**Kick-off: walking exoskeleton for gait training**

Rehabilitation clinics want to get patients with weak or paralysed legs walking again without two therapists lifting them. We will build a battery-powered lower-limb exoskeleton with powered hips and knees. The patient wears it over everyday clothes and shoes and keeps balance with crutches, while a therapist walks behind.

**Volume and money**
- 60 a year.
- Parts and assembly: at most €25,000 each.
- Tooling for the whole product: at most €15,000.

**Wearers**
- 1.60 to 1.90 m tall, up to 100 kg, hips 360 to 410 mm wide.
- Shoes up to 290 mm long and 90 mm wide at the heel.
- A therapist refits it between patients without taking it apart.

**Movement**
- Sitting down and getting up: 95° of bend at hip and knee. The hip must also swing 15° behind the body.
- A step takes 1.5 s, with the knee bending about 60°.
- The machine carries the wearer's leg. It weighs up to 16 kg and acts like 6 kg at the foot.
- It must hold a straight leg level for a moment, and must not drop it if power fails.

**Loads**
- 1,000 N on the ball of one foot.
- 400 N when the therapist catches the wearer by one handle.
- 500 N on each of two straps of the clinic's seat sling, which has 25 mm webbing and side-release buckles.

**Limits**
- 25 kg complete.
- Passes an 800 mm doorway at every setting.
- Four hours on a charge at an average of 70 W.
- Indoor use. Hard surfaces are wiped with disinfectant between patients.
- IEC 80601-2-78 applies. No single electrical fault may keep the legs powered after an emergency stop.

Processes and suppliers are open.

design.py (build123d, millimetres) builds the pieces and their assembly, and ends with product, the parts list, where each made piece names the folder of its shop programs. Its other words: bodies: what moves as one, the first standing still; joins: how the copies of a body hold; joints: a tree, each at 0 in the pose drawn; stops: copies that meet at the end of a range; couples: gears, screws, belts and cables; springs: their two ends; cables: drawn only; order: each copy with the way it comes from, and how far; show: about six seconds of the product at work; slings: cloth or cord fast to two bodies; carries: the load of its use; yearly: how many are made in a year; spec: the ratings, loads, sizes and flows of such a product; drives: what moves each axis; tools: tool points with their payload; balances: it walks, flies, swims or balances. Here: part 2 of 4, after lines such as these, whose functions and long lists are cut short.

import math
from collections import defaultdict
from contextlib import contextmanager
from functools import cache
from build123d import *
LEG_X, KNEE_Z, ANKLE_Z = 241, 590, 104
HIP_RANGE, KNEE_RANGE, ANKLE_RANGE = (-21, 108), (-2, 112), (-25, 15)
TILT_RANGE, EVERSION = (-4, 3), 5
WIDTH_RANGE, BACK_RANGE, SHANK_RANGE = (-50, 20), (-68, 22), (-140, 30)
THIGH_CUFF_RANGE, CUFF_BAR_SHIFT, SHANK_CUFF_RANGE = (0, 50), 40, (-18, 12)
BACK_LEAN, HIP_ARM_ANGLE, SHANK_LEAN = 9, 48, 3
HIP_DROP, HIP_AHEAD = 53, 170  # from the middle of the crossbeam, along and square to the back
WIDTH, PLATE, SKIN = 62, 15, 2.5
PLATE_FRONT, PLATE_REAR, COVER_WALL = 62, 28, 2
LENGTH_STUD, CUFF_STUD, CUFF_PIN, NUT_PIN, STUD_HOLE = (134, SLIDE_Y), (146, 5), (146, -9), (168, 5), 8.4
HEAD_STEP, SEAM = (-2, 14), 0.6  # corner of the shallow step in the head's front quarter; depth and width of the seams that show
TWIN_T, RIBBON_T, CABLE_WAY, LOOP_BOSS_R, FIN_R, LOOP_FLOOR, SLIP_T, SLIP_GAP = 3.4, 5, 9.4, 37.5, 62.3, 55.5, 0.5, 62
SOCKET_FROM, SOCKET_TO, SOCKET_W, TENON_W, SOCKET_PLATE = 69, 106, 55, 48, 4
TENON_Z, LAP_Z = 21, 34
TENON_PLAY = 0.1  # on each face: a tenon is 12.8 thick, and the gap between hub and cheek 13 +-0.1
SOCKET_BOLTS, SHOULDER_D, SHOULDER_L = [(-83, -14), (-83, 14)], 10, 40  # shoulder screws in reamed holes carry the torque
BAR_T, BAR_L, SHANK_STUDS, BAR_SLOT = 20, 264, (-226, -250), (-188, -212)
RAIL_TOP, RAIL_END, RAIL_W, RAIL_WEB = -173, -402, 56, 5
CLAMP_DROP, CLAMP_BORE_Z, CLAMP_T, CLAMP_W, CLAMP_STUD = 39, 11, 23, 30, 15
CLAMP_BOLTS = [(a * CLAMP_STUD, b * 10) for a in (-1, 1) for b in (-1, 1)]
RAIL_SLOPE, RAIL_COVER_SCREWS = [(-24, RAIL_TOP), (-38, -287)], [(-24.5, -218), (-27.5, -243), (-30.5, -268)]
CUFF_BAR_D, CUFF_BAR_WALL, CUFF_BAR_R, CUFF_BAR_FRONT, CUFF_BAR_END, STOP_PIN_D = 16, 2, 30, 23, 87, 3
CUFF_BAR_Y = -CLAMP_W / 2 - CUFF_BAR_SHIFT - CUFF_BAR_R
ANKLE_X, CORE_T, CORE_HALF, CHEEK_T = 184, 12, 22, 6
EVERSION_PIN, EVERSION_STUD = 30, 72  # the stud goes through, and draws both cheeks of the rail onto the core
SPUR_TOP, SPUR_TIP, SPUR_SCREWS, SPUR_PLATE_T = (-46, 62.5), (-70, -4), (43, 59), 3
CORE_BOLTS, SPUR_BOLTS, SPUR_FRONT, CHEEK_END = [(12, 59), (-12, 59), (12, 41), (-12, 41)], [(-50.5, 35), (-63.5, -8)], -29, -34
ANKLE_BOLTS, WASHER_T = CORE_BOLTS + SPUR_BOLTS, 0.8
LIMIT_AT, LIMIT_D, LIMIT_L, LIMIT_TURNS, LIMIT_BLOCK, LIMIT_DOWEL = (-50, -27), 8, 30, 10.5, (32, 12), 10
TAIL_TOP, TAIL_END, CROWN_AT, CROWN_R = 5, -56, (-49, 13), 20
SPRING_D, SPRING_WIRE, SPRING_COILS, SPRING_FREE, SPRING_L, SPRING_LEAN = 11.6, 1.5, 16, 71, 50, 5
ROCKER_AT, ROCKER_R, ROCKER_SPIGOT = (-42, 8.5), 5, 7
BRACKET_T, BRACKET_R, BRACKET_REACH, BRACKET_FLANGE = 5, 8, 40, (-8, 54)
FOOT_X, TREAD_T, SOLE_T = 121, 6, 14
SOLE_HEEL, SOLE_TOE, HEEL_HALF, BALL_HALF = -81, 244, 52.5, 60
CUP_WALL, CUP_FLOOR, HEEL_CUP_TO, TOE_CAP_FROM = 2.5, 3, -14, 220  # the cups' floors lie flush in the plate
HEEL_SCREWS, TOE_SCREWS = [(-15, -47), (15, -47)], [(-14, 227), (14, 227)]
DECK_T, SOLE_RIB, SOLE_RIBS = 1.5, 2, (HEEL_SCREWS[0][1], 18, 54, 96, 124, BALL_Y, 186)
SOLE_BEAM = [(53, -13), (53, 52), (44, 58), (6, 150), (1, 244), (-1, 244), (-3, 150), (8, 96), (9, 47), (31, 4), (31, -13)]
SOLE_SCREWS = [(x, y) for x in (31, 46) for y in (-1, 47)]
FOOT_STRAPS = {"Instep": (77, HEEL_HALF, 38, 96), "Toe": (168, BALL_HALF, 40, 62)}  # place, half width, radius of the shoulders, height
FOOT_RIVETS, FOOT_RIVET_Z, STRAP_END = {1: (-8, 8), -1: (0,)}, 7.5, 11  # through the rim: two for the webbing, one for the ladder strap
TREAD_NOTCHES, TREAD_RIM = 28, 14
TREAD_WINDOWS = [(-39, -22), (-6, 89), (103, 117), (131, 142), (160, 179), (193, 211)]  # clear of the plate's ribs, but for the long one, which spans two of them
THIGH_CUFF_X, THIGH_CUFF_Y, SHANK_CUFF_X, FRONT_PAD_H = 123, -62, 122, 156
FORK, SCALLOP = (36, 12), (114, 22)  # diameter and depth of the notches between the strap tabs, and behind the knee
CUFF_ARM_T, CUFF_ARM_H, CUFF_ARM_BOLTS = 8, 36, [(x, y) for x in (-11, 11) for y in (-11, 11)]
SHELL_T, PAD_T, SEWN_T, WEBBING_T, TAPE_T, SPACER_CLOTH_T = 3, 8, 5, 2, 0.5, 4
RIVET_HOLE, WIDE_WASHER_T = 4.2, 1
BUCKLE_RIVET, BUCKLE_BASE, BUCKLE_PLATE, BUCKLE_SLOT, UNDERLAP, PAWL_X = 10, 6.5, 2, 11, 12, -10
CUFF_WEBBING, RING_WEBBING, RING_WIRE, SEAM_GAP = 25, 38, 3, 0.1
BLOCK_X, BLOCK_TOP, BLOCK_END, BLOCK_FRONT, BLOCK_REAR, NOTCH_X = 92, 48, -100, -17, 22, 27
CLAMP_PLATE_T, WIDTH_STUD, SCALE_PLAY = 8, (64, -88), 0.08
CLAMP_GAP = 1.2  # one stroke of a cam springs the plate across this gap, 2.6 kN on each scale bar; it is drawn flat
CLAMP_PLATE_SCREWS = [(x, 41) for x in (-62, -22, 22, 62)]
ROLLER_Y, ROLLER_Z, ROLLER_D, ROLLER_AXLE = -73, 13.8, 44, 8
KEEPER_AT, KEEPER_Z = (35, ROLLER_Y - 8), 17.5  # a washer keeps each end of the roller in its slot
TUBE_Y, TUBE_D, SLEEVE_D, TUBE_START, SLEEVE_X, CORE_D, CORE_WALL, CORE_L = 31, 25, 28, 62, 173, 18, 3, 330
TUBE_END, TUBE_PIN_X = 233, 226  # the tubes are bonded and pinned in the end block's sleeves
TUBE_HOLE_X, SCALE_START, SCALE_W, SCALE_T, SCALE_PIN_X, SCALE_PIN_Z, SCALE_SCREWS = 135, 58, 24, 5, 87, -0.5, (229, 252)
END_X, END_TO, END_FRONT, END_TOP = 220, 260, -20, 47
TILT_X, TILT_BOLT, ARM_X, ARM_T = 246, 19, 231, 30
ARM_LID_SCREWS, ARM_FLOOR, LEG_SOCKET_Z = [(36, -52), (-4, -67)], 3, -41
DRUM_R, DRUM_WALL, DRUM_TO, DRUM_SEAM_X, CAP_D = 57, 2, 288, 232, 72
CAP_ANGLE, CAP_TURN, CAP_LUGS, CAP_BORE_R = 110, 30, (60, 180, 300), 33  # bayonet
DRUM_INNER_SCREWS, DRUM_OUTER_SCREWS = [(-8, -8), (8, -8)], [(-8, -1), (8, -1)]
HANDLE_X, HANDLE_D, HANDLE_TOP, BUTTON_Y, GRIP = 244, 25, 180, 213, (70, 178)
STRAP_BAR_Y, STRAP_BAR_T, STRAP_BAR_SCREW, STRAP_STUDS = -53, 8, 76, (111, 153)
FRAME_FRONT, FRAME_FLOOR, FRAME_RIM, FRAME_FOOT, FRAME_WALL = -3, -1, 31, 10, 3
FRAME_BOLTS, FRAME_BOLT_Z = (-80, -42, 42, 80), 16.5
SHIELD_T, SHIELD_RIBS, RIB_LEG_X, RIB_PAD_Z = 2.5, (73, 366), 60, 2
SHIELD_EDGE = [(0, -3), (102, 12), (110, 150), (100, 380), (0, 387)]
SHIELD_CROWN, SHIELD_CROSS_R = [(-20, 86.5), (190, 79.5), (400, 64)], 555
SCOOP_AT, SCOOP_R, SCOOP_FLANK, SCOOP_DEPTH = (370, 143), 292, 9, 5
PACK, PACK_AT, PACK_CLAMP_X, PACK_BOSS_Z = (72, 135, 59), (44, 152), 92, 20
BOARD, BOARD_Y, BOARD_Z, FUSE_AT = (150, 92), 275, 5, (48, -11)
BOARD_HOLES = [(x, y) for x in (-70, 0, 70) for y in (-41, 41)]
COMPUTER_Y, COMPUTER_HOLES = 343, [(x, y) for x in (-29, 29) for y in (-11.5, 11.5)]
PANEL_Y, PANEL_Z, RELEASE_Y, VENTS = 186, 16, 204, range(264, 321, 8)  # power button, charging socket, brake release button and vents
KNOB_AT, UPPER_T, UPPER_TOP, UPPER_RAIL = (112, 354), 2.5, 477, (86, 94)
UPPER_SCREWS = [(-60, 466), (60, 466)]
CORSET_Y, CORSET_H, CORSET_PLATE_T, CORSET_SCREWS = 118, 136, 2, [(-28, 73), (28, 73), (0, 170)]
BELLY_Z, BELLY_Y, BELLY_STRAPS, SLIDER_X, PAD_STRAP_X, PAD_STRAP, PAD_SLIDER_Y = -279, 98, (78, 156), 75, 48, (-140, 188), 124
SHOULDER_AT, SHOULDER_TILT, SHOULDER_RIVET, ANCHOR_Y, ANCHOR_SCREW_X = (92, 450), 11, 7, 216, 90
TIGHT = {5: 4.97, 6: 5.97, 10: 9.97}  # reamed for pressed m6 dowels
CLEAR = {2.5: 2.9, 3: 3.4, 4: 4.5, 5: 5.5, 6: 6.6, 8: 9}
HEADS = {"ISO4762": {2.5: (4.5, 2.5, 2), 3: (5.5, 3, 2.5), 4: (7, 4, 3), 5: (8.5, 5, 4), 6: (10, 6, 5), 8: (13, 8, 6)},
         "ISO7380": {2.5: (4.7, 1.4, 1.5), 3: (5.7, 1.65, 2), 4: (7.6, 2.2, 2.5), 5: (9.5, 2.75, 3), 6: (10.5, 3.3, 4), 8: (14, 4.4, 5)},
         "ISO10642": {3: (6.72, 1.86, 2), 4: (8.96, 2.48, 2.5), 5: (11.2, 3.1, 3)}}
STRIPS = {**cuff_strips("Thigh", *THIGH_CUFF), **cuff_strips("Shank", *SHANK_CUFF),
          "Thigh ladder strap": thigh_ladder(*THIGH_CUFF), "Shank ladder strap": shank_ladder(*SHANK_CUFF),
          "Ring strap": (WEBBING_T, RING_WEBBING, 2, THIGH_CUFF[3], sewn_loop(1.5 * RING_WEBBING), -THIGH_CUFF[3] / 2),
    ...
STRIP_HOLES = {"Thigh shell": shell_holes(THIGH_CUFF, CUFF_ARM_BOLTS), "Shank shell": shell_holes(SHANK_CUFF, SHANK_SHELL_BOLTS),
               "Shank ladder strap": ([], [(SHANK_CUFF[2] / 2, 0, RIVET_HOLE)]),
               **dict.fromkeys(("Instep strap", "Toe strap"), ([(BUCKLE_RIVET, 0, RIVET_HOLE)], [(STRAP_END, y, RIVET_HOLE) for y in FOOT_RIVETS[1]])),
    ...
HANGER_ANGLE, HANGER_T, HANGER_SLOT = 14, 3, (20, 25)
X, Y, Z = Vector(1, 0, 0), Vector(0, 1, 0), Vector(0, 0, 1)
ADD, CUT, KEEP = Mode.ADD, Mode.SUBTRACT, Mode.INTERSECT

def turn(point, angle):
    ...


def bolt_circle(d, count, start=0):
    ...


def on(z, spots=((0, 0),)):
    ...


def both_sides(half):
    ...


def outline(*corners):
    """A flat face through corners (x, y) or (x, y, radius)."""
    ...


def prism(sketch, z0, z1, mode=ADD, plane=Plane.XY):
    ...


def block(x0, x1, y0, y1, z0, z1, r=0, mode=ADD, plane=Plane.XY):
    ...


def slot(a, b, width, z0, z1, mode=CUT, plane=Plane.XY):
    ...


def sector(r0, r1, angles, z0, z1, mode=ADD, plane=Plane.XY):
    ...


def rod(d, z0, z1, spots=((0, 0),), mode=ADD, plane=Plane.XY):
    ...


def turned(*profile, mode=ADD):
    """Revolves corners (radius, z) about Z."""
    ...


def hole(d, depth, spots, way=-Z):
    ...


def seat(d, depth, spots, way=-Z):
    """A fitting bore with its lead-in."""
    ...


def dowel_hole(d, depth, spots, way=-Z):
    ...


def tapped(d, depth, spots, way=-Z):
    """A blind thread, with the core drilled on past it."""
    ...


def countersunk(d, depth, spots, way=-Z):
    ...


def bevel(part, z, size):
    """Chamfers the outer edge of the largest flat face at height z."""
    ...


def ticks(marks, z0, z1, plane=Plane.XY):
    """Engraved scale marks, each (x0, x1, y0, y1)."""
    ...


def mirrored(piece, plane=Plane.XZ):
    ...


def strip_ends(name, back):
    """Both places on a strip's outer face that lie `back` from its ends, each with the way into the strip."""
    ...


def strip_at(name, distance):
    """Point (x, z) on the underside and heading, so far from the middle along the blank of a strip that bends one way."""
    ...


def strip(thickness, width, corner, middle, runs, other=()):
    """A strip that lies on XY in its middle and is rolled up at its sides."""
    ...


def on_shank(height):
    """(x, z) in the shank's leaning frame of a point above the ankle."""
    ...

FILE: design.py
@cache
def make_shank_rail_right():
    half, face = RAIL_W / 2, -BAR_T / 2
    web, (pin_x, pin_z) = face - RAIL_WEB, on_shank(EVERSION_PIN)
    swung = [Vector(pin_x, pin_z) + Vector(*turn((0, EVERSION_STUD - EVERSION_PIN), SHANK_LEAN + a)) for a in (0.3, EVERSION - 0.3)]
    with BuildPart() as part:
        prism(outline((*RAIL_SLOPE[0], 3), (*RAIL_SLOPE[1], 10), (-54, -299, 5), (-54, -326, 20), (-47, -361, 6), (web, -361, 6), (web, RAIL_END, 1),
                      (-7, RAIL_END, 2), (4, -330, 60), (4, RAIL_TOP, 3)), -half, half, plane=Plane.XZ)
        block(face, 10, -TENON_W / 2 - 0.1, TENON_W / 2 + 0.1, RAIL_END, RAIL_TOP, mode=CUT)
        block(-60, web, -CORE_HALF, CORE_HALF + 0.1, RAIL_END, RAIL_TOP, mode=CUT)
        slot((0, SHANK_STUDS[0] + SHANK_RANGE[1] - 0.2), (0, SHANK_STUDS[1] + SHANK_RANGE[0] + 0.2), 5.4, web, face, plane=Plane.YZ)
        slot(*((p.X, p.Y) for p in swung), 6.4, -half, half, plane=Plane.XZ)
        hole(6.1, RAIL_W, [(pin_x, half, pin_z)], -Y)
        hole(CLEAR[3], half - CORE_HALF, [(x, half, z) for x, z in RAIL_COVER_SCREWS], -Y)
        ticks([(-13, -6, z - 0.6, z + 0.6) for z in range(SHANK_RANGE[1] - BAR_L, RAIL_END + 4, -10)], -half, 0.3 - half, Plane.XZ)
    return part.part


def make_shank_rail_left():
    return mirrored(make_shank_rail_right())


@cache
def make_rail_cover_right():
    """Closes the rail's channel toward the wearer's leg."""
    top, bottom = (Vector(*p) for p in RAIL_SLOPE)
    along = lambda share, inward: tuple(top + (bottom - top) * share + X * inward)[:2]
    front = -CORE_HALF - 0.1
    with BuildPart() as part:
        prism(outline(along(0.03, 0), along(0.95, 0), along(0.95, COVER_WALL), along(0.03, COVER_WALL)), front, CORE_HALF - 0.4, plane=Plane.XZ)
        rod(7.5, front, front + 10, RAIL_COVER_SCREWS, plane=Plane.XZ)
        hole(2.3, 10, [(x, -front, z) for x, z in RAIL_COVER_SCREWS], -Y)
    return part.part


def make_rail_cover_left():
    return mirrored(make_rail_cover_right())


def make_nut_bar():
    with BuildPart() as part:
        block(SHANK_STUDS[1] - 9, SHANK_STUDS[0] + 9, -9, 9, 0, 5, 4)
        hole(5, 5, [(x, 0, 5) for x in SHANK_STUDS])
    return part.part


def make_ankle_core():
    stop = [turn((x, TAIL_TOP), ANKLE_RANGE[0]) for x in (-26, -18)]
    with BuildPart() as part:
        prism(outline((CORE_HALF, 6, 2), (CORE_HALF, 80, 6), (-CORE_HALF, 80, 3), (-CORE_HALF, 17), stop[0], stop[1], (-8, 18.5, 8), (8, 18.5, 8)), -CORE_T / 2, CORE_T / 2)
        hole(CLEAR[4], CORE_T, on(CORE_T / 2, CORE_BOLTS))
        slot((0, EVERSION_PIN + 14), (0, EVERSION_STUD - 13), 14, -CORE_T / 2, CORE_T / 2)
        seat(TIGHT[6], 2 * CORE_HALF, [(CORE_HALF, EVERSION_PIN, 0)], -X)
        hole(6.1, 2 * CORE_HALF, [(-CORE_HALF, EVERSION_STUD, 0)], X)
    return part.part


def spur_face():
    """Top of the spur's sloping face, the way down it and the way out of it."""
    down = (Vector(*SPUR_TIP) - Vector(*SPUR_TOP)).normalized()
    return Vector(*SPUR_TOP), down, down.cross(Z)


def on_spring(along, across=0, *radius):
    """(x, y) of a point measured from the rocker's centre along the toe spring, and forward across it."""
    x, y = turn((across, along), -SPRING_LEAN)
    return ROCKER_AT[0] + x, ROCKER_AT[1] + y, *radius


def make_ankle_spur():
    (top, down, out), way, end = spur_face(), SPRING_D / 2 + 0.4, LIMIT_AT[1] + LIMIT_BLOCK[1] / 2 + 0.5
    channel = [on_spring(24, -way, 2), on_spring(SPRING_L, -way), on_spring(SPRING_L, way), on_spring(34, way, 2)]  # guides the spring, and lets its foot swing forward
    with BuildPart() as part:
        prism(outline((SPUR_FRONT, SPUR_TOP[1], 5.5), (*SPUR_TOP, 3), (*SPUR_TIP, 4), (SPUR_TIP[0], end, 1), (TAIL_END - 1.5, end, 1), (TAIL_END - 1.5, 19, 25), *channel, (SPUR_FRONT, 42, 1)), -CORE_T / 2, CORE_T / 2)
        for s in (-1, 1):  # the cutter runs out past the seat's corners
            slot(on_spring(SPRING_L - 4, s * (way - 1.6)), on_spring(SPRING_L - 0.9, s * (way - 1.6)), 3.2, -CORE_T / 2, CORE_T / 2)
        hole(CLEAR[4], CORE_T, on(CORE_T / 2, SPUR_BOLTS))
        hole(3, 14, [top + down * d for d in SPUR_SCREWS], -out)
    return part.part


def limit_dowels():
    return [(LIMIT_AT[0] + s * LIMIT_DOWEL, LIMIT_AT[1]) for s in (-1, 1)]


def make_limit_block():
    (x, y), (length, height) = LIMIT_AT, LIMIT_BLOCK
    with BuildPart() as part:
        block(x - length / 2, x + length / 2, y - height / 2, y + height / 2, 0, CORE_T, 5)
        hole(5.1, CORE_T, on(CORE_T, limit_dowels()))
        hole(LIMIT_D, height, [(x, y - height / 2, CORE_T / 2)], Y)
    return part.part


def make_spring_rocker():
    spigot, rim = SPRING_D / 2 - SPRING_WIRE - 0.15, SPRING_D / 2 - 0.3
    with BuildPart() as part:
        Sphere(ROCKER_R)
        rod(2 * rim, 0.1 - ROCKER_R, -1, mode=KEEP)
        turned((0, -1), (rim - 0.3, -1), (rim, -0.7), (rim, 0), (spigot, 0), (spigot, ROCKER_SPIGOT - 1), (spigot - 1, ROCKER_SPIGOT), (0, ROCKER_SPIGOT))
    return part.part


def ankle_cheek(bolt_hole):
    half, rear = CORE_HALF - 0.4, SPUR_TIP[0] + 0.4
    prism(outline((half, 80, 6), (-half, 80, 3), (-half, 17, 3), (SPUR_FRONT, 17, 3), (SPUR_FRONT, SPUR_TOP[1], 5.5), (SPUR_TOP[0] + 0.4, SPUR_TOP[1], 3), (rear, SPUR_TIP[1], 4),
                  (rear, CHEEK_END, 5), (-22, CHEEK_END, 40), (half, -18, 16)), 0, CHEEK_T)
    hole(TIGHT[10], CHEEK_T, on(CHEEK_T))
    hole(TIGHT[5], CHEEK_T, on(CHEEK_T, limit_dowels()))
    hole(bolt_hole, CHEEK_T, on(CHEEK_T, ANKLE_BOLTS))


def make_ankle_inner_cheek():
    with BuildPart() as part:
        ankle_cheek(CLEAR[4])
    return part.part


def make_ankle_outer_cheek():
    with BuildPart() as part:
        ankle_cheek(4)
    return part.part


def make_spur_plate():
    with BuildPart() as part:
        prism(outline((1, -12, 2), (28, -12, 8), (36, -14, 8), (70, -14, 4), (70, 14, 4), (36, 14, 8), (28, 12, 8), (1, 12, 2)), 0, SPUR_PLATE_T)
        countersunk(3, SPUR_PLATE_T, [(x, 0, SPUR_PLATE_T) for x in SPUR_SCREWS])
    return part.part


def make_ankle_bush():
    half = CORE_T / 2 - 0.15
    with BuildPart() as part:  # one from each side; the wide flanges take the foot's side moment
        turned((5.015, 0.1), (6.55, 0.1), (6.95, 0.5), (6.95, BRACKET_T / 2), (14, BRACKET_T / 2), (14, half), (5.015, half))
    return part.part


def bracket_outline(end):
    """The foot bracket's blank down to Y = end, with the tail that meets the stops and carries the spring."""
    (rear, front), under, sweep = BRACKET_FLANGE, CROWN_AT[1] - CROWN_R, ANKLE_RANGE[1] + 2
    heel = CROWN_AT[0] - CROWN_R * math.tan(math.radians(sweep / 2))
    crown = [(TAIL_END, under + (heel - TAIL_END) * math.tan(math.radians(sweep)), 1), (heel, under, CROWN_R), (LIMIT_AT[0] + 7, under, 8)]
    with BuildSketch() as sketch:
        add(outline((14, 15, 12), (-12, 15, 8), (-16, TAIL_TOP, 3), (ROCKER_AT[0], TAIL_TOP), (TAIL_END, TAIL_TOP - 1, 3), *crown, (rear - 5, -34, 50), (rear, -80, 40), (rear, end),
                    (front, end), (front, -82, 15), (32, -46, 60)))
        with Locations(ROCKER_AT):
            Circle(ROCKER_R, mode=CUT)
    return sketch.sketch.face()


@cache
def make_foot_bracket_right():
    half, top = BRACKET_T / 2, TREAD_T - ANKLE_Z
    with BuildPart() as part:
        prism(bracket_outline(top + BRACKET_R), -half, half)
        prism(outline((top + BRACKET_R, half), (top - BRACKET_T, half, BRACKET_R + BRACKET_T), (top - BRACKET_T, -BRACKET_REACH), (top, -BRACKET_REACH), (top, -half, BRACKET_R),
                      (top + BRACKET_R, -half)), *BRACKET_FLANGE, plane=Plane.YZ)
        hole(14, BRACKET_T, on(half))
        countersunk(5, BRACKET_T, [(y, top - BRACKET_T, FOOT_X + x - ANKLE_X) for x, y in SOLE_SCREWS], Y)
    return part.part


def make_foot_bracket_left():
    return mirrored(make_foot_bracket_right(), Plane.XY)


def sole_outline(inset=0):
    return outline(*both_sides([(HEEL_HALF - inset, SOLE_HEEL + inset, 48 - inset), (HEEL_HALF - inset, 104, 80 + inset), (BALL_HALF - inset, 142, 60 - inset), (BALL_HALF - inset, SOLE_TOE - inset, 54 - inset)]))


def sole_cells():
    """The pockets under the deck: what rim, ribs, beam and bosses leave, with the corners of a 6 mm cutter."""
    r = 3.2
    with BuildSketch() as cells:
        add(sole_outline(SOLE_RIB + r))
        add(Face(outline(*SOLE_BEAM).outer_wire().offset_2d(r)), mode=CUT)
        with Locations([(0, y) for y in SOLE_RIBS]):
            Rectangle(2 * BALL_HALF, SOLE_RIB + 2 * r, mode=CUT)
        with Locations((0, HEEL_CUP_TO + 1), (0, TOE_CAP_FROM - 1)):
            Rectangle(2 * BALL_HALF, 4 + 2 * r, mode=CUT)
        with Locations(HEEL_SCREWS):
            Rectangle(SOLE_RIB + 2 * r, HEEL_CUP_TO - SOLE_HEEL, mode=CUT)
        for d, spots in ((11, SOLE_SCREWS), (9, HEEL_SCREWS + TOE_SCREWS)):
            with Locations(spots):
                Circle(d / 2 + r, mode=CUT)
    return [Face(cell.outer_wire().offset_2d(r)) for cell in cells.faces() if cell.area > 12]


@cache
def make_sole_plate():
    with BuildPart() as part:  # the right foot's
        prism(sole_outline(), 0, SOLE_T)
        for ends in ((SOLE_HEEL, HEEL_CUP_TO), (TOE_CAP_FROM, SOLE_TOE)):
            block(-BALL_HALF, BALL_HALF, *ends, SOLE_T - CUP_FLOOR, SOLE_T, mode=CUT)
        prism(Compound(sole_cells()), 0, SOLE_T - DECK_T, CUT)
        tapped(5, 9, on(0, SOLE_SCREWS), Z)
        hole(4, SOLE_T, on(SOLE_T, HEEL_SCREWS + TOE_SCREWS))
        for y, half, *_ in FOOT_STRAPS.values():
            for out, offsets in FOOT_RIVETS.items():
                hole(RIVET_HOLE, SOLE_RIB, [(out * half, y + dy, FOOT_RIVET_Z) for dy in offsets], -out * X)
    return part.part


def make_sole_plate_left():
    return mirrored(make_sole_plate(), Plane.YZ)


def make_tread():
    rim = sole_outline().outer_wire()
    toe = rim.param_at_point((0, SOLE_TOE, 0))
    notches = [rim @ ((toe + k / TREAD_NOTCHES) % 1) for k in range(TREAD_NOTCHES)]
    with BuildPart() as part:
        prism(sole_outline(), 0, TREAD_T)
        for ends in TREAD_WINDOWS:
            block(TREAD_RIM - HEEL_HALF, HEEL_HALF - TREAD_RIM, *ends, 0, TREAD_T, 5, CUT)
        block(0, BALL_HALF, BRACKET_FLANGE[0] - 1, BRACKET_FLANGE[1] + 1, 0, TREAD_T, 1, CUT)
        rod(8, 0, TREAD_T, [(p.X, p.Y) for p in notches], CUT)
    return part.part


def sole_cup(height, screws):
    prism(sole_outline(), 0, height)
    prism(sole_outline(CUP_WALL), CUP_FLOOR, height, CUT)
    countersunk(4, CUP_FLOOR, on(CUP_FLOOR, screws))


def make_toe_cap():
    height = 25
    with BuildPart() as part:
        sole_cup(height, TOE_SCREWS)
        prism(outline(*both_sides([(BALL_HALF, -1), (BALL_HALF, 12), (22, 12, 8), (12, height - 1, 8)])), -SOLE_TOE - 1, -TOE_CAP_FROM - 0.3, KEEP, Plane.XZ)
    return part.part


def make_heel_cup():
    height, front = 43, HEEL_CUP_TO - 0.3
    with BuildPart() as part:  # its sides fall away under the ankle's spur
        sole_cup(height, HEEL_SCREWS)
        prism(outline((front, -1), (front, 8, 3), (-72, height + 1), (SOLE_HEEL - 1, height + 1), (SOLE_HEEL - 1, -1)), -BALL_HALF, BALL_HALF, KEEP, Plane.YZ)
    return part.part


def make_bar_clamp():
    half, end, slit = CLAMP_W / 2, CLAMP_STUD + 8, 5.4
    with BuildPart() as part:
        prism(outline((-21, 0, 1), (end, 0, 1), (end, CLAMP_T, 1), (-10, CLAMP_T, 10), (-21, 14, 3)), -half, half, plane=Plane.XZ)
        hole(CUFF_BAR_D + 0.1, CLAMP_W, [(0, half, CLAMP_BORE_Z)], -Y)
        block(0, end, -half, half, CLAMP_BORE_Z - slit / 2, CLAMP_BORE_Z + slit / 2, mode=CUT)
        hole(6, CLAMP_T, [(CLAMP_STUD, 0, CLAMP_T)])
        hole(CLEAR[6], CLAMP_T - CLAMP_BORE_Z, [(CLAMP_STUD, 0, CLAMP_T)])
        tapped(5, 11.3, on(0, CLAMP_BOLTS[:2]), Z)
        hole(5, CLAMP_BORE_Z, on(0, CLAMP_BOLTS[2:]), Z)
    return part.part


def cuff_bar_place():
    """(x, z) of the cuff bar where it passes the clamp on the right shank."""
    x, z = turn((BAR_T / 2 + CLAMP_BORE_Z, -CLAMP_DROP), -SHANK_LEAN)
    return LEG_X + x, KNEE_Z - SOCKET_TO + z


def cuff_bar_pins():
    """The holes stand upright, in the plane that bending leaves unstressed."""
    x, clear = cuff_bar_place()[0], (CLAMP_W + STOP_PIN_D) / 2
    return [(x, clear), (x, -clear - CUFF_BAR_SHIFT), (SHANK_CUFF_X - SHANK_CUFF_RANGE[0] + clear, CUFF_BAR_Y), (SHANK_CUFF_X - SHANK_CUFF_RANGE[1] - clear, CUFF_BAR_Y)]


def make_cuff_bar():
    x = cuff_bar_place()[0]
    with BuildPart() as part:
        with BuildLine():
            FilletPolyline((x, CUFF_BAR_FRONT), (x, CUFF_BAR_Y), (CUFF_BAR_END, CUFF_BAR_Y), radius=CUFF_BAR_R)
        with BuildSketch(Plane((x, CUFF_BAR_FRONT, 0), x_dir=X, z_dir=-Y)):
            Circle(CUFF_BAR_D / 2)
            Circle(CUFF_BAR_D / 2 - CUFF_BAR_WALL, mode=CUT)
        sweep()
        hole(STOP_PIN_D, CUFF_BAR_D + 2, on(CUFF_BAR_D / 2 + 1, cuff_bar_pins()))
    return part.part


def make_cuff_arm():
    half, back, middle, step = CUFF_ARM_H / 2, THIGH_CUFF_Y - CUFF_ARM_T, THIGH_CUFF_X - LEG_X + WIDTH / 2, 4
    tip, front = middle + CUFF_ARM_BOLTS[0][0] - 6, CUFF_STUD[1] + 16
    with BuildPart() as part:
        prism(outline((0, front, 1), (-CUFF_ARM_T, front, 3), (-CUFF_ARM_T, THIGH_CUFF_Y + step, 4.2), (-31, THIGH_CUFF_Y + step, 2), (-37, THIGH_CUFF_Y, 6), (tip, THIGH_CUFF_Y, 1), (tip, back, 2),
                      (-29, back, 2), (-24, back + step, 6), (0, back + step, 1)), -half, half)
        slot((CUFF_PIN[1] - THIGH_CUFF_RANGE[1] + 0.1, 0), (CUFF_STUD[1] - THIGH_CUFF_RANGE[0] - 0.1, 0), 6.2, -CUFF_ARM_T - 0.5, 0, plane=Plane.YZ)
        hole(5, CUFF_ARM_T, [(middle + x, back, z) for x, z in CUFF_ARM_BOLTS], Y)
    return part.part


def make_cuff_nut():
    span = NUT_PIN[0] - CUFF_STUD[0]
    with BuildPart() as part:  # a pin in its fork keeps it from turning
        prism(outline((-9, -9, 6), (span + 3, -9, 2), (span + 3, -3.2, 1), (span - 3.2, -3.2, 3.2), (span - 3.2, 3.2, 3.2), (span + 3, 3.2, 1), (span + 3, 9, 2), (-9, 9, 6)), 0, 6)
        hole(6, 6, on(6))
    return part.part


def strip_piece(name):
    thickness, (holes, end_holes) = STRIPS[name][0], STRIP_HOLES.get(name, ((), ()))
    with BuildPart() as part:
        strip(*STRIPS[name])
        for x, y, d in holes:
            hole(d, thickness, [(x, y, thickness)])
        for back, y, d in end_holes:
            for spot, way in strip_ends(name, back):
                hole(d, thickness, [spot + Y * y], way)
    return part.part


def scallop():
    """The thigh shell's notch on its blank: (x, y, d)."""
    d, depth = SCALLOP
    return 0, depth - (STRIPS["Thigh shell"][1] + d) / 2, d


def make_thigh_shell():
    (_, centre, d), sections = scallop(), []
    for distance in range(-48, 49, 6):
        p, heading = strip_at("Thigh shell", abs(distance))
        s, (nx, nz), top = math.copysign(1, distance), turn((0, 1), heading), centre + math.sqrt(d * d / 4 - distance ** 2)
        across = Plane((s * p.X, 0, p.Y), x_dir=(s * nx, 0, nz), z_dir=(-nz, 0, s * nx))
        sections.append(across * outline((-2, centre), (SHELL_T + 2, centre), (SHELL_T + 2, top), (-2, top)))
    with BuildPart() as part:
        add(strip_piece("Thigh shell"))
        loft(sections, mode=CUT)
    return part.part


def make_shank_shell():
    return strip_piece("Shank shell")


def make_thigh_strap():
    return strip_piece("Thigh strap")


def make_shank_strap():
    return strip_piece("Shank strap")


def make_ring_strap():
    return strip_piece("Ring strap")


def make_buckle_pad():
    way = CUFF_WEBBING / 2 + 1
    with BuildPart() as part:  # the webbing comes up through its window, and the ladder strap's tail is tucked down it
        slot((-7, 0), (32, 0), 52, 0, WEBBING_T, ADD)
        block(BUCKLE_SLOT - 5, 50, -way, way, 0, WEBBING_T, 1, CUT)
    return part.part


def make_thigh_rear_pad():
    return strip_piece("Thigh rear pad")


def make_thigh_front_pad():
    return strip_piece("Thigh front pad")


def make_shank_rear_pad():
    return strip_piece("Shank rear pad")


def make_shank_front_pad():
    return strip_piece("Shank front pad")


def make_instep_strap():
    return strip_piece("Instep strap")


def make_toe_strap():
    return strip_piece("Toe strap")

# ================================================================ Crossbeam and back
def make_centre_block():
    face, groove, web = BLOCK_REAR - CLAMP_GAP, BLOCK_REAR - SCALE_T - SCALE_PLAY, TUBE_START + WIDTH_RANGE[0] - 0.5
    with BuildPart() as part:
        prism(outline(*both_sides([(NOTCH_X, -BLOCK_TOP, 8), (NOTCH_X, BLOCK_END, 3), (BLOCK_X, BLOCK_END, 6), (BLOCK_X, BLOCK_TOP, 1)])), BLOCK_FRONT, face)
        block(1 - BLOCK_X, BLOCK_X - 1, 36, BLOCK_TOP, face, BLOCK_REAR)  # the clamp plate stands on this land
        block(-BLOCK_X, BLOCK_X, -SCALE_W / 2 - 0.1, SCALE_W / 2 + 0.1, groove, BLOCK_REAR, mode=CUT)
        block(-7, 7, -BLOCK_TOP + 5, BLOCK_TOP + 10, 5, BLOCK_REAR, 6, CUT)  # cable channel
        slot((-NOTCH_X - 10, ROLLER_Y), (NOTCH_X + 10, ROLLER_Y), ROLLER_AXLE + 0.2, ROLLER_Z - ROLLER_AXLE / 2, BLOCK_REAR)
        for x, y in both_sides([KEEPER_AT]):
            slot((x, y), (x, y + 3), 12.6, KEEPER_Z, face)
        hole(4, KEEPER_Z - 7.5, on(KEEPER_Z, both_sides([KEEPER_AT])))
        block(-80, 80, -20, 20, BLOCK_FRONT, -10, 6, CUT)  # pockets
        block(-20, 20, -15, 15, BLOCK_FRONT, 2, mode=CUT)
        for s in (-1, 1):
            block(s * 30, s * 41, -96, -48, BLOCK_FRONT, 7.5, 5.2, CUT)
            block(s * 10, s * 80, -15, 15, BLOCK_FRONT, groove - 3, 6, CUT)
            prism(outline(*((s * x, y, 5.5) for x, y in ((11, -16), (88, -16), (88, -56), (33, -56), (33, -44), (11, -44)))), groove - 2, BLOCK_REAR, CUT)
            block(s * 11, s * 88, 16, 32, groove - 2, BLOCK_REAR, 5.5, CUT)
            prism(outline(*((s * x, y, 5.5) for x, y in ((44, -47), (68, -47), (68, -60), (88, -60), (88, -96), (71, -96), (71, -81), (57, -81), (57, -96), (44, -96)))), BLOCK_FRONT, BLOCK_REAR, CUT)
            block(s * 44, s * 88, -76, -47, 0, BLOCK_REAR, 5.5, CUT)
            seat(TUBE_D, BLOCK_X - web, [(s * BLOCK_X, y, 0) for y in (-TUBE_Y, TUBE_Y)], -s * X)
            hole(TUBE_D - 0.25, BLOCK_X - web + 0.6, [(s * BLOCK_X, y, 0) for y in (-TUBE_Y, TUBE_Y)], -s * X)
        hole(CORE_D + 0.25, 2 * web, [(web, y, 0) for y in (-TUBE_Y, TUBE_Y)], -X)
        hole(4, groove - BLOCK_FRONT, on(groove, both_sides([(SCALE_PIN_X, 0)])))
        hole(7.6, SCALE_PIN_Z - BLOCK_FRONT, on(BLOCK_FRONT, both_sides([(SCALE_PIN_X, 0)])), Z)
        tapped(6, 19, on(face, both_sides([WIDTH_STUD])))
        tapped(5, 9.5, on(BLOCK_REAR, CLAMP_PLATE_SCREWS))
        tapped(5, 11.5, on(BLOCK_FRONT, both_sides([(STRAP_BAR_SCREW, STRAP_BAR_Y)])), Z)
        tapped(6, 12, [(x, BLOCK_TOP, FRAME_BOLT_Z) for x in FRAME_BOLTS], -Y)
    return part.part


def make_clamp_plate():
    with BuildPart() as part:
        prism(outline(*both_sides([(19, -21, 4), (NOTCH_X, -38, 8), (NOTCH_X, BLOCK_END, 6), (BLOCK_X, BLOCK_END, 6), (BLOCK_X, BLOCK_TOP - 0.5, 2)])), 0, CLAMP_PLATE_T)
        hole(CLEAR[6], CLAMP_PLATE_T, on(CLAMP_PLATE_T, both_sides([WIDTH_STUD])))
        hole(CLEAR[5], CLAMP_PLATE_T, on(CLAMP_PLATE_T, CLAMP_PLATE_SCREWS))
        for x, y in both_sides([WIDTH_STUD]):
            for s in (-1, 1):
                slot((x + s * 13, y), (x + s * 19, y), 6, 0, CLAMP_PLATE_T)
    return part.part


def make_roller():
    half, r, axle = NOTCH_X - 0.5, ROLLER_D / 2, ROLLER_AXLE / 2
    with BuildPart() as part:
        turned((0, -half - 11), (axle, -half - 11), (axle, -half), (r, -half, 4), (r, half, 4), (axle, half), (axle, half + 11), (0, half + 11))
    return part.part


def make_core_tube():
    with BuildPart() as part:  # the beam tubes telescope on it
        rod(CORE_D, -CORE_L / 2, CORE_L / 2)
        rod(CORE_D - 2 * CORE_WALL, -CORE_L / 2, CORE_L / 2, mode=CUT)
        hole(11, CORE_D / 2 + 1, [(CORE_D / 2 + 1, 0, 0)], -X)
    return part.part


def make_beam_tube():
    bore, r = (CORE_D + 0.25) / 2, TUBE_D / 2 - 0.04
    with BuildPart() as part:  # plain where it bends most: 60 MPa at the hip's rated torque and the widest setting
        turned((bore, TUBE_START), (r - 0.8, TUBE_START), (r, TUBE_START + 0.8), (r, TUBE_END - 0.8), (r - 0.8, TUBE_END), (bore, TUBE_END))
        hole(4, r, [(r, 0, z) for z in (TUBE_HOLE_X, TUBE_PIN_X)], -X)  # vent and pin
    return part.part


def make_scale_bar():
    first, last = (SCALE_PIN_X - shift for shift in reversed(WIDTH_RANGE))
    with BuildPart() as part:
        block(SCALE_START, END_TO - 1, -SCALE_W / 2, SCALE_W / 2, 0, SCALE_T, 2)
        slot((first + 0.7, 0), (last - 0.7, 0), 5.4, 0, 3)  # stop slot
        marks = range(BLOCK_X - WIDTH_RANGE[1], BLOCK_X - WIDTH_RANGE[0] + 6, 5)
        ticks([(x - 0.6, x + 0.6, *sorted((s * 1.5, s * 10))) for x in marks for s in (-1, 1)], SCALE_T - 0.3, SCALE_T)
        countersunk(5, SCALE_T, [(x, 0, SCALE_T) for x in SCALE_SCREWS])
    return part.part


@cache
def make_end_block_right():
    mouths, rear = [(SLEEVE_X, y, 0) for y in (-TUBE_Y, TUBE_Y)], BLOCK_REAR - SCALE_T
    with BuildPart() as part:
        block(-END_TOP, END_TOP, END_FRONT, rear, END_X, END_TO, 1, plane=Plane.YZ)
        block(-END_TOP - 10, 4 - TUBE_Y, -9, rear + 10, TUBE_END + 4, END_TO, 5.5, CUT, Plane.YZ)
        block(-END_TOP, END_TOP, END_FRONT, END_FRONT + 4, END_X, ARM_X - 2, mode=CUT, plane=Plane.YZ)
        rod(SLEEVE_D, SLEEVE_X, END_X, both_sides([(TUBE_Y, 0)]), plane=Plane.YZ)
        seat(TUBE_D, TUBE_END - SLEEVE_X, mouths, X)
        hole(TUBE_D - 0.25, TUBE_END - SLEEVE_X + 0.6, mouths, X)
        hole(4, rear, [(TUBE_PIN_X, y, rear) for _, y, _ in mouths])
        tapped(16, 14.5, [(HANDLE_X, END_TOP, 0)], -Y)
        hole(12, END_TO - END_X, [(END_X, -TUBE_Y - 2.5, 0)], X)  # the leg's cable
        hole(8, HANDLE_X + 3 - END_X, [(END_X, TUBE_Y - 3, 0)], X)  # the button's cable
        dowel_hole(10, 10, [(TILT_X, 0, END_FRONT)], Z)
        for y in (-TILT_BOLT, TILT_BOLT):
            ends = [turn((0, y), a) for a in (TILT_RANGE[0] + 0.6, TILT_RANGE[1] - 0.6)]
            slot(*((TILT_X + dx, dy) for dx, dy in ends), 8.4, END_FRONT, rear)
        tapped(5, 10, [(x, 0, rear) for x in SCALE_SCREWS])
        tapped(4, 8, [(END_X, y, z) for y, z in DRUM_INNER_SCREWS], X)
        tapped(4, 8, [(END_TO, y, z) for y, z in DRUM_OUTER_SCREWS], -X)
    return part.part


def make_end_block_left():
    return mirrored(make_end_block_right(), Plane.YZ)


def on_hip_arm(along, across, *radius):
    """(y, z) on the back of a point measured from the hip's axis along and across its arm."""
    y, z = turn((along, across), HIP_ARM_ANGLE + BACK_LEAN)
    return y - HIP_DROP, z - HIP_AHEAD, *radius


def hip_arm_outline():
    half, neck = TENON_W / 2, SOCKET_TO + 5
    return outline((46, END_FRONT, 1), on_hip_arm(neck + 8, -half - 6, 5), on_hip_arm(neck, -half, 8), on_hip_arm(SOCKET_FROM, -half, 1), on_hip_arm(SOCKET_FROM, half, 1),
                   on_hip_arm(neck + 3, half, 8), (-44, -32, 10), (-44, END_FRONT, 1))


@cache
def make_hip_arm_right():
    outer, face = ARM_X + ARM_T, LEG_X + WIDTH / 2
    lap = outline(*(on_hip_arm(r, n) for r, n in ((60, -40), (SOCKET_TO + 0.3, -40), (SOCKET_TO + 0.3, 40), (60, 40))))
    with BuildPart() as part:
        prism(hip_arm_outline(), ARM_X, outer, plane=Plane.YZ)
        prism(lap, ARM_X, face - LAP_Z + TENON_PLAY, CUT, Plane.YZ)
        prism(lap, face - TENON_Z - TENON_PLAY, outer, CUT, Plane.YZ)
        hole(SHOULDER_D, ARM_T, [(outer, *on_hip_arm(-x, y)) for x, y in SOCKET_BOLTS], -X)
        # Room for the leg's plug, and the cable's way
        prism(outline((-10, -30, 4.2), (10, -30, 4.2), (10, -42, 2), (31, -42, 5), (29, -81, 5), (-10, -56, 5)), ARM_X, outer - ARM_FLOOR, CUT, Plane.YZ)
        slot((0, LEG_SOCKET_Z + 3), (0, LEG_SOCKET_Z - 3), 9, ARM_X, outer, plane=Plane.YZ)
        slot(on_hip_arm(SOCKET_TO - 5, 0), on_hip_arm(SOCKET_TO + 25, 0), CABLE_WAY, ARM_X, face - LAP_Z + TENON_PLAY, plane=Plane.YZ)
        tapped(3, 7, [(ARM_X, y, z) for y, z in ARM_LID_SCREWS], X)
        tapped(8, 15, [(TILT_X, y, END_FRONT) for y in (-TILT_BOLT, TILT_BOLT)])
        seat(10.1, 10.5, [(TILT_X, 0, END_FRONT)])
    return part.part


def make_hip_arm_left():
    return mirrored(make_hip_arm_right(), Plane.YZ)


def make_hip_arm_lid():
    edge = [on_hip_arm(SOCKET_TO + 0.8, s * (TENON_W / 2 - 1), 2) for s in (-1, 1)]
    with BuildPart() as part:
        prism(outline((-14, -27, 3), (14, -27, 3), (41, -40, 3), (41, -58, 3), *edge), 0, 1.5)
        hole(CLEAR[3], 1.5, on(1.5, ARM_LID_SCREWS))
    return part.part


def drum_openings():
    prism(outline((49, -17), (39, -90), (-47, -90), (-47, -17)), ARM_X - 6, ARM_X + ARM_T + 4, CUT, Plane.YZ)
    hole(HANDLE_D + 0.8, 20, [(HANDLE_X, DRUM_R + 2, 0)], -Y)
    hole(10, 20, [(TILT_X, y, DRUM_R) for y in (-TILT_BOLT, TILT_BOLT)])  # for the key that sets the hip's tilt


@cache
def make_inner_drum_right():
    start, split, inside = END_X - DRUM_WALL, HANDLE_X - 0.1, DRUM_R - DRUM_WALL
    with BuildPart() as part:
        revolve(outline((start, 0), (start, DRUM_R, 5), (split, DRUM_R), (split, inside), (END_X, inside, 3), (END_X, 0)), Axis.X)
        revolve(outline((DRUM_SEAM_X - SEAM, DRUM_R), (DRUM_SEAM_X, DRUM_R - SEAM), (DRUM_SEAM_X + SEAM, DRUM_R)), Axis.X, mode=CUT)
        drum_openings()
        hole(SLEEVE_D + 0.8, DRUM_WALL, [(start, y, 0) for y in (-TUBE_Y, TUBE_Y)], X)
        block(start, END_X, -SCALE_W / 2 - 0.5, SCALE_W / 2 + 0.5, BLOCK_REAR - SCALE_T - 0.5, BLOCK_REAR + 0.5, mode=CUT)
        hole(CLEAR[4], DRUM_WALL, [(start, y, z) for y, z in DRUM_INNER_SCREWS], X)
    return part.part


def make_inner_drum_left():
    return mirrored(make_inner_drum_right(), Plane.YZ)


@cache
def make_outer_drum_right():
    split, inside, rim = HANDLE_X + 0.1, DRUM_R - DRUM_WALL, CAP_D / 2 + 0.4
    with BuildPart() as part:
        rod(2 * inside, END_TO, END_TO + DRUM_WALL, plane=Plane.YZ)  # bulkhead
        block(END_TO, END_TO + DRUM_WALL, -16, DRUM_R, -10, DRUM_R, mode=KEEP)
        revolve(outline((split, inside), (split, DRUM_R), (END_TO + 1, DRUM_R, 24), (DRUM_TO, rim + 4, 3), (DRUM_TO, rim), (DRUM_TO - 2, rim), (DRUM_TO - 2, CAP_BORE_R),
                        (DRUM_TO - 4, CAP_BORE_R), (DRUM_TO - 4, rim + 4), (END_TO + 0.5, inside, 22)), Axis.X)
        drum_openings()
        hole(CLEAR[4], DRUM_WALL, [(END_TO, y, z) for y, z in DRUM_OUTER_SCREWS], X)
        for angle in (CAP_ANGLE + lug - CAP_TURN for lug in CAP_LUGS):  # the cap's lugs enter here, and its pip clicks into the small notch
            sector(CAP_BORE_R - 1, CAP_BORE_R + 2.5, (angle - 10, angle + 10), DRUM_TO - 5, DRUM_TO - 1, CUT, Plane.YZ)
        rod(2.4, DRUM_TO - 5, DRUM_TO - 1, [turn((CAP_BORE_R - 0.5, 0), CAP_ANGLE)], CUT, Plane.YZ)
    return part.part


def make_outer_drum_left():
    return mirrored(make_outer_drum_right(), Plane.YZ)


def make_drum_cap():
    r, skirt, depth = CAP_D / 2, CAP_BORE_R - 0.3, 4.2
    with BuildPart() as part:
        turned((0, 4), (r, 4, 2), (r, 0), (skirt, 0), (skirt, -depth), (skirt - 1.4, -depth), (skirt - 1.4, 0), (0, 0))
        for lug in CAP_LUGS:
            sector(skirt - 1, skirt + 2.3, (lug - 8, lug + 8), -depth, -2.2)
        # A finger 13 long carries the pip.
        sector(skirt - 2, skirt + 1, (-20, 6), -0.8, 0, CUT)
        sector(skirt - 2, skirt + 1, (3, 6), -depth, 0, CUT)
        rod(2, -depth, -0.8, [(CAP_BORE_R - 0.5, 0)])
        slot((-18, 0), (18, 0), 22, 1.5, 4)  # finger groove round the grip
        slot((-24, 0), (18, 0), 11, 1.5, 4, ADD)
    return part.part


def make_handle():
    r, top = HANDLE_D / 2, HANDLE_TOP - END_TOP
    with BuildPart() as part:  # thread M16 x 1.5
        turned((4, -12), (7.2, -12), (8, -11.2), (8, -2.5), (6.9, -2.5), (6.9, 0), (r, 0), (r, top - 14), (10, top - 14), (10, top - 0.6), (9.4, top), (8, top), (8, 14), (4, 14))
    return part.part


def make_handle_head():
    height, r = BUTTON_Y - HANDLE_TOP + 14, 16
    with BuildPart() as part:
        revolve(Pos(0, 0, height) * outline((-20, 0), (-20, r, 12), (16, r, 2), (16, 0)), Axis((0, 0, height), X))
        rod(HANDLE_D, 0, height)
        hole(20.3, 14.5, on(0), Z)
        hole(14, height, on(0), Z)
        hole(25, 2, [(16, 0, height)], -X)
        hole(16.3, 4, [(16, 0, height)], -X)
        hole(22, 26, [(12, 0, height)], -X)
    return part.part


def make_strap_bar():
    with BuildPart() as part:
        block(-STRAP_STUDS[1] - 11, STRAP_STUDS[1] + 11, -12, 12, 0, STRAP_BAR_T, 8)
        hole(CLEAR[5], STRAP_BAR_T, on(STRAP_BAR_T, both_sides([(STRAP_BAR_SCREW, 0)])))
        hole(6, STRAP_BAR_T, on(STRAP_BAR_T, both_sides([(x, 0) for x in STRAP_STUDS])))
    return part.part


def shield_plan(inset, above=None, corner=1):
    """The outline that shield and back frame share; `above` cuts it off below."""
    bottom, low, waist, high, top = [(x - inset * bool(x), y + inset * way) for (x, y), way in zip(SHIELD_EDGE, (1, 0.7, 0, -0.9, -1))]
    left = lambda p: (-p[0], p[1])
    with BuildSketch() as sketch:
        with BuildLine():
            for arc in ((left(low), bottom, low), (low, waist, high), (high, top, left(high)), (left(high), left(waist), left(low))):
                ThreePointArc(*arc)
        make_face()
        if above:
            add(outline((-150, -50), (150, -50), (150, above), (-150, above)), mode=CUT)
        fillet(sketch.vertices().sort_by(Axis.Y)[:2], corner if above else 14 - inset)
        fillet([v for v in sketch.vertices() if v.Y > waist[1]], 10 - inset)
    return sketch.sketch.face()


def shield_crown(drop):
    """All that lies under the shield's doubly curved face, lowered by drop."""
    spine = Edge.make_three_point_arc(*((0, y, z) for y, z in SHIELD_CROWN))
    centre, reach, r = spine.arc_center, 130, SHIELD_CROSS_R - drop
    up = (spine @ 0 - centre).normalized()
    sag = r - math.sqrt(r * r - reach * reach)
    a, b, c = (spine @ 0 + X * x - up * (drop + fall) for x, fall in ((-reach, sag), (0, 0), (reach, sag)))
    section = Face(Wire([Edge.make_three_point_arc(a, b, c), *Wire.make_polygon([c, c - up * 80, a - up * 80, a], close=False).edges()]))
    return Solid.revolve(section, up.get_angle(spine @ 1 - centre), Axis(centre, -X))


def shield_dome(wall, drop):
    top, draft = 92, 3.4
    with BuildPart() as dome:
        loft([Plane.XY.offset(FRAME_RIM) * shield_plan(wall), Plane.XY.offset(top) * shield_plan(wall + draft)], ruled=True)
        add(shield_crown(wall + drop), mode=KEEP)
        fillet(dome.faces().filter_by(GeomType.TORUS).sort_by(SortBy.AREA)[-1].edges(), 5 - wall)
    return dome.part


@cache
def shield_body(wall):
    """The shield as a solid, with a scoop along each side, or with wall the room under it."""
    with BuildPart() as body:
        add(shield_dome(wall, 0))
        for x, y in both_sides([SCOOP_AT]):
            level, slope = 70 - 1.15 * wall, SCOOP_FLANK / SCOOP_DEPTH
            flank = Solid.make_cone(SCOOP_R - SCOOP_FLANK - 12 * slope, SCOOP_R - SCOOP_FLANK + 20 * slope, 32, Plane((x, y, level - 12), x_dir=X * x, z_dir=(0, 0.045, 1)))
            add(flank, mode=CUT)
        add(shield_dome(wall, SCOOP_DEPTH))
    return body.part


def make_shield():
    with BuildPart() as part:
        add(shield_body(0))
        add(shield_body(SHIELD_T), mode=CUT)
    return part.part


def shield_rib(y, underside):
    legs = both_sides([(RIB_LEG_X, y)])
    with BuildPart() as part:  # bonded under the shield
        block(-72, 72, y - 6.5, y + 6.5, underside, 96, 2)
        rod(11, RIB_PAD_Z, 96, legs)
        add(shield_crown(SHIELD_T), mode=KEEP)
        hole(5, 8, on(RIB_PAD_Z, legs), Z)
    return part.part


def make_lower_shield_rib():
    return shield_rib(SHIELD_RIBS[0], 73)


def make_upper_shield_rib():
    return shield_rib(SHIELD_RIBS[1], 56)


def panel_x():
    return shield_plan(0).bounding_box().max.X


def make_back_frame():
    foot, ear_top = BLOCK_TOP + FRAME_FOOT, FRAME_FRONT + 4
    rib_feet = both_sides([(RIB_LEG_X, y) for y in SHIELD_RIBS])
    bosses = [(3, 8, BOARD_Z, [(x, BOARD_Y + y) for x, y in BOARD_HOLES]), (2.5, 6, BOARD_Z, [(x, COMPUTER_Y + y) for x, y in COMPUTER_HOLES]),
              (4, 10, BOARD_Z, CORSET_SCREWS + both_sides([(ANCHOR_SCREW_X, ANCHOR_Y)]))]
    with BuildPart() as part:
        with BuildSketch(Plane.XY.offset(FRAME_FRONT)) as ears:
            add(shield_plan(0, BLOCK_TOP))
            with Locations((0, KNOB_AT[1])):
                RectangleRounded(2 * KNOB_AT[0] + 18, 20, 8)
            fillet([v for v in ears.vertices() if abs(abs(v.Y - KNOB_AT[1]) - 10) < 1e-3 and abs(v.X) < KNOB_AT[0] - 4], 6)
        extrude(amount=ear_top - FRAME_FRONT)
        prism(shield_plan(0, BLOCK_TOP), ear_top, FRAME_RIM - 0.3)
        # The inside
        prism(shield_plan(FRAME_WALL, foot, 7), FRAME_FLOOR, FRAME_RIM, CUT)
        block(FRAME_BOLTS[1] + 9, FRAME_BOLTS[2] - 9, BLOCK_TOP + FRAME_WALL, foot + 7, FRAME_FLOOR, FRAME_RIM, 6.5, CUT)
        block(-8, 8, BLOCK_TOP, foot, BOARD_Z, FRAME_RIM, mode=CUT)
        for s in (-1, 1):
            block(s * (UPPER_RAIL[0] - 0.3), s * (UPPER_RAIL[1] + 0.3), KNOB_AT[1], UPPER_TOP, FRAME_FLOOR, FRAME_RIM, mode=CUT)
        for thread, d, top, spots in bosses:
            rod(d, FRAME_FLOOR, top, spots)
            hole(thread, top - FRAME_FRONT, on(top, spots))
        rod(12, FRAME_FLOOR, RIB_PAD_Z, rib_feet)
        countersunk(4, RIB_PAD_Z - FRAME_FRONT, on(FRAME_FRONT, rib_feet), Z)
        rod(12, FRAME_FLOOR, PACK_BOSS_Z, both_sides([(PACK_CLAMP_X, PACK_AT[1])]))
        tapped(4, 10, on(PACK_BOSS_Z, both_sides([(PACK_CLAMP_X, PACK_AT[1])])))
        hole(CLEAR[6], FRAME_FOOT, [(x, BLOCK_TOP, FRAME_BOLT_Z) for x in FRAME_BOLTS], Y)
        hole(CLEAR[5], ear_top - FRAME_FRONT, on(ear_top, both_sides([KNOB_AT])))
        for s in (-1, 1):  # panel threads M12 x 1; air for the board, and a way out for the beeper
            hole(12, 5, [(s * (panel_x() + 1), PANEL_Y, PANEL_Z)], -s * X)
            hole(5, 10, [(s * panel_x(), y, z) for y in VENTS for z in (PANEL_Z - 4, PANEL_Z + 4)], -s * X)
        hole(12, 5, [(-panel_x() - 1, RELEASE_Y, PANEL_Z)], X)
    return part.part


def make_pack_cage():
    half_x, half_y, top, wall = PACK_AT[0] + PACK[0] / 2 + 0.4, PACK[1] / 2 + 0.4, FRAME_FLOOR + PACK[2] + 1.4, 2.5
    ears = both_sides([(PACK_CLAMP_X, 0)])
    with BuildPart() as part:
        block(-half_x - wall, half_x + wall, -half_y - wall, half_y + wall, top - 12, top + wall, 3)
        for s in (-1, 1):
            block(s * half_x, s * (PACK_CLAMP_X + 7), -9, 9, PACK_BOSS_Z, top + wall, 3)
            block(s * (PACK_AT[0] - PACK[0] / 2 - 0.4), s * half_x, -half_y, half_y, 0, top, mode=CUT)
            for t in (-1, 1):
                block(s * 16, s * (half_x - 8), t * 18, t * (half_y - 8), top, top + wall, 6, CUT)
        block(-5, 5, 6 - half_y, half_y - 6, 0, top, 2, CUT)
        hole(CLEAR[4], 50, on(top + wall, ears))
        hole(8, top + wall - PACK_BOSS_Z - 4, on(top + wall, ears))
    return part.part


def make_pack_pad():
    with BuildPart() as part:
        block(-30, 30, -15, 15, 0, 2, 2)
    return part.part


def make_main_board():
    with BuildPart() as part:
        block(-BOARD[0] / 2, BOARD[0] / 2, -BOARD[1] / 2, BOARD[1] / 2, 0, 1.6)
        hole(3.2, 1.6, on(1.6, BOARD_HOLES))
        hole(2.4, 1.6, on(1.6, both_sides([FUSE_AT])))  # pegs of the fuse holders
    return part.part


def shoulder_rivets():
    x, y = turn((0, SHOULDER_RIVET), SHOULDER_TILT)
    return both_sides([(SHOULDER_AT[0] + x, SHOULDER_AT[1] + y)])


def make_upper_back_plate():
    x, y = KNOB_AT
    with BuildPart() as part:
        prism(outline(*both_sides([(100, 305, 10), (x + 9, 318, 12), (x + 12, 430, 60), (x + 8, UPPER_TOP, 16)])), 0, UPPER_T)
        for s in (-1, 1):
            block(s * x - 2.75, s * x + 2.75, y - BACK_RANGE[1] - 2.55, y - BACK_RANGE[0] + 2.55, 0, UPPER_T, 0.5, CUT)
        hole(CLEAR[4], UPPER_T, on(UPPER_T, UPPER_SCREWS))
        hole(RIVET_HOLE, UPPER_T, on(UPPER_T, shoulder_rivets()))
        hole(10, UPPER_T, on(UPPER_T, both_sides([(RIB_LEG_X, SHIELD_RIBS[1])])))  # for the shield's upper screws
    return part.part


def make_upper_back_frame():
    inner, outer = UPPER_RAIL
    bar, rear, middle = UPPER_TOP - 22, FRAME_RIM - 3, UPPER_SCREWS[0][1]
    with BuildPart() as part:
        prism(outline(*both_sides([(inner, bar, 1), (inner, 345, 2), (outer, 345, 2), (outer, UPPER_TOP, 3)])), FRAME_FLOOR + 0.8, rear)
        bevel(part, rear, 0.8)
        for s in (-1, 1):
            block(s * (inner - 2 - SEAM), s * (inner - 2), bar - 1, UPPER_TOP, rear - SEAM, rear, mode=CUT)
        block(-inner, inner, bar, UPPER_TOP, FRAME_FRONT, 0)
        block(3 - inner, inner - 3, bar + 3, UPPER_TOP - 3, FRAME_FRONT, rear - 3, 2, CUT)
        rod(12, FRAME_FRONT, rear, UPPER_SCREWS)
        rod(14, rear - 14, rear, [(0, middle)])
        hole(5, 9, on(FRAME_FRONT, UPPER_SCREWS), Z)
        hole(7, 10, [(0, middle, rear)])  # the tablet holder screws in here
    return part.part


def make_back_pad():
    with BuildPart() as part:
        prism(outline(*both_sides([(100, 310, 20), (102, 428, 10), (122, 438, 8), (122, 478, 12), (52, 516, 40)])), 0, SEWN_T)
        hole(RIVET_HOLE, SEWN_T, on(SEWN_T, shoulder_rivets()))
        hole(10, SEWN_T, on(SEWN_T, UPPER_SCREWS + both_sides([(RIB_LEG_X, SHIELD_RIBS[1])])))
    return part.part


def make_corset():
    return strip_piece("Corset")


def make_belly_strap():
    return strip_piece("Belly strap")


def make_belly_pad():
    return strip_piece("Belly pad")


def make_sacral_pad():
    return strip_piece("Sacral pad")


def make_shoulder_strap():
    return strip_piece("Shoulder strap")


def make_shoulder_webbing():
    return strip_piece("Shoulder webbing")


def make_chest_strap():
    return strip_piece("Chest strap")


def flat_webbing(length, width):
    with BuildPart() as part:
        block(0, length, -width / 2, width / 2, 0, WEBBING_T, 2)
    return part.part


def make_belly_band():
    return flat_webbing(36, 38)


def make_chest_band():
    return flat_webbing(58, 20)


def make_corset_loop():
    return flat_webbing(CORSET_H, 20)


def make_pad_band():
    return strip_piece("Pad band")


def make_pad_strap():
    return flat_webbing(PAD_STRAP[1] - PAD_STRAP[0], 20)


def make_corset_plate():
    with BuildPart() as part:  # spreads the hips' reaction over the cloth
        prism(outline(*both_sides([(44, 61, 8), (20, 182, 8)])), 0, CORSET_PLATE_T)
        hole(CLEAR[4], CORSET_PLATE_T, on(CORSET_PLATE_T, CORSET_SCREWS))
    return part.part


def make_lumbar_pad():
    with BuildPart() as part:
        block(-50, 50, 52, 190, 0, PAD_T, 14)
        hole(9, PAD_T, on(PAD_T, CORSET_SCREWS))
    return part.part


def make_strap_anchor():
    with BuildPart() as part:
        block(-166, 166, -19, 19, 0, WEBBING_T, 6)
        hole(CLEAR[4], WEBBING_T, on(WEBBING_T, both_sides([(ANCHOR_SCREW_X, 0)])))
    return part.part


def make_hanger_strap():
    return strip_piece("Hanger strap")


def make_hanger_plate():
    near, far = HANGER_SLOT
    with BuildPart() as part:
        prism(outline((-9, -8, 6), (near - 4, -17, 4), (far + 5, -17, 4), (far + 5, 17, 4), (near - 4, 17, 4), (-9, 8, 6)), 0, HANGER_T)
        block(near, far, -13.5, 13.5, 0, HANGER_T, 1, CUT)
        hole(CLEAR[6], HANGER_T, on(HANGER_T))
    return part.part


# ================================================================ Bought parts
def shank(d, length):
    tip = min(0.12 * d, 0.6)
    return [(d / 2, tip - length), (d / 2 - tip, -length), (0, -length)]


@cache
def make_screw(standard, d, length):
    across, height, key = HEADS[standard][d]
    r = across / 2
    head = {"ISO4762": [(0, height), (0.9 * r, height), (r, 0.9 * height), (r, 0), (d / 2, 0)],
            "ISO7380": [(0, height), (0.5 * r, height), (0.9 * r, 0.45 * height), (r, 0.15 * height), (r, 0), (d / 2, 0)],
            "ISO10642": [(0, 0), (r, 0), (d / 2, -height)]}[standard]
    with BuildPart() as part:
        turned(*head, *shank(d, length))
        with BuildSketch(Plane.XY.offset(head[0][1])):
            RegularPolygon(key / 2, 6, major_radius=False)
        extrude(amount=-0.55 * height, mode=CUT)
    return part.part


@cache
def make_tapping_screw(length):
    with BuildPart() as part:
        turned((0, 2.4), (1.8, 2.4), (2.75, 1.4), (2.75, 0), (1.45, 0), (1.45, 2.3 - length), (0.3, -length), (0, -length))
    return part.part


def flutes(d, z0, z1, count):
    rod(d / 8, z0, z1, bolt_circle(1.06 * d, count), CUT)


@cache
def make_knurled_screw(d, length, head_d, height):
    with BuildPart() as part:
        turned((0, height), (head_d / 2, height, 1), (head_d / 2, 0.35 * height), (0.85 * d, 0.35 * height), (0.85 * d, 0), (d / 2, 0), *shank(d, length))
        flutes(head_d, 0.35 * height, height, 12)
    return part.part


def shoulder():
    """ISO 7379, 10 f9 x 40 with M8."""
    r = SHOULDER_D / 2 - 0.015
    return [(r, 0), (r, -SHOULDER_L), (4, -SHOULDER_L), *shank(8, SHOULDER_L + 13)]


def make_shank_knob():
    with BuildPart() as part:
        turned((0, 13), (9, 13, 1), (9, 4.5), (7.5, 4.5), (7.5, 0), *shoulder())
        flutes(18, 4.5, 13, 12)
    return part.part


def make_shoulder_screw():
    with BuildPart() as part:
        turned((0, 7), (7.3, 7), (8, 6.3), (8, 0), *shoulder())
        with BuildSketch(Plane.XY.offset(7)):
            RegularPolygon(2.5, 6, major_radius=False)
        extrude(amount=-4, mode=CUT)
    return part.part
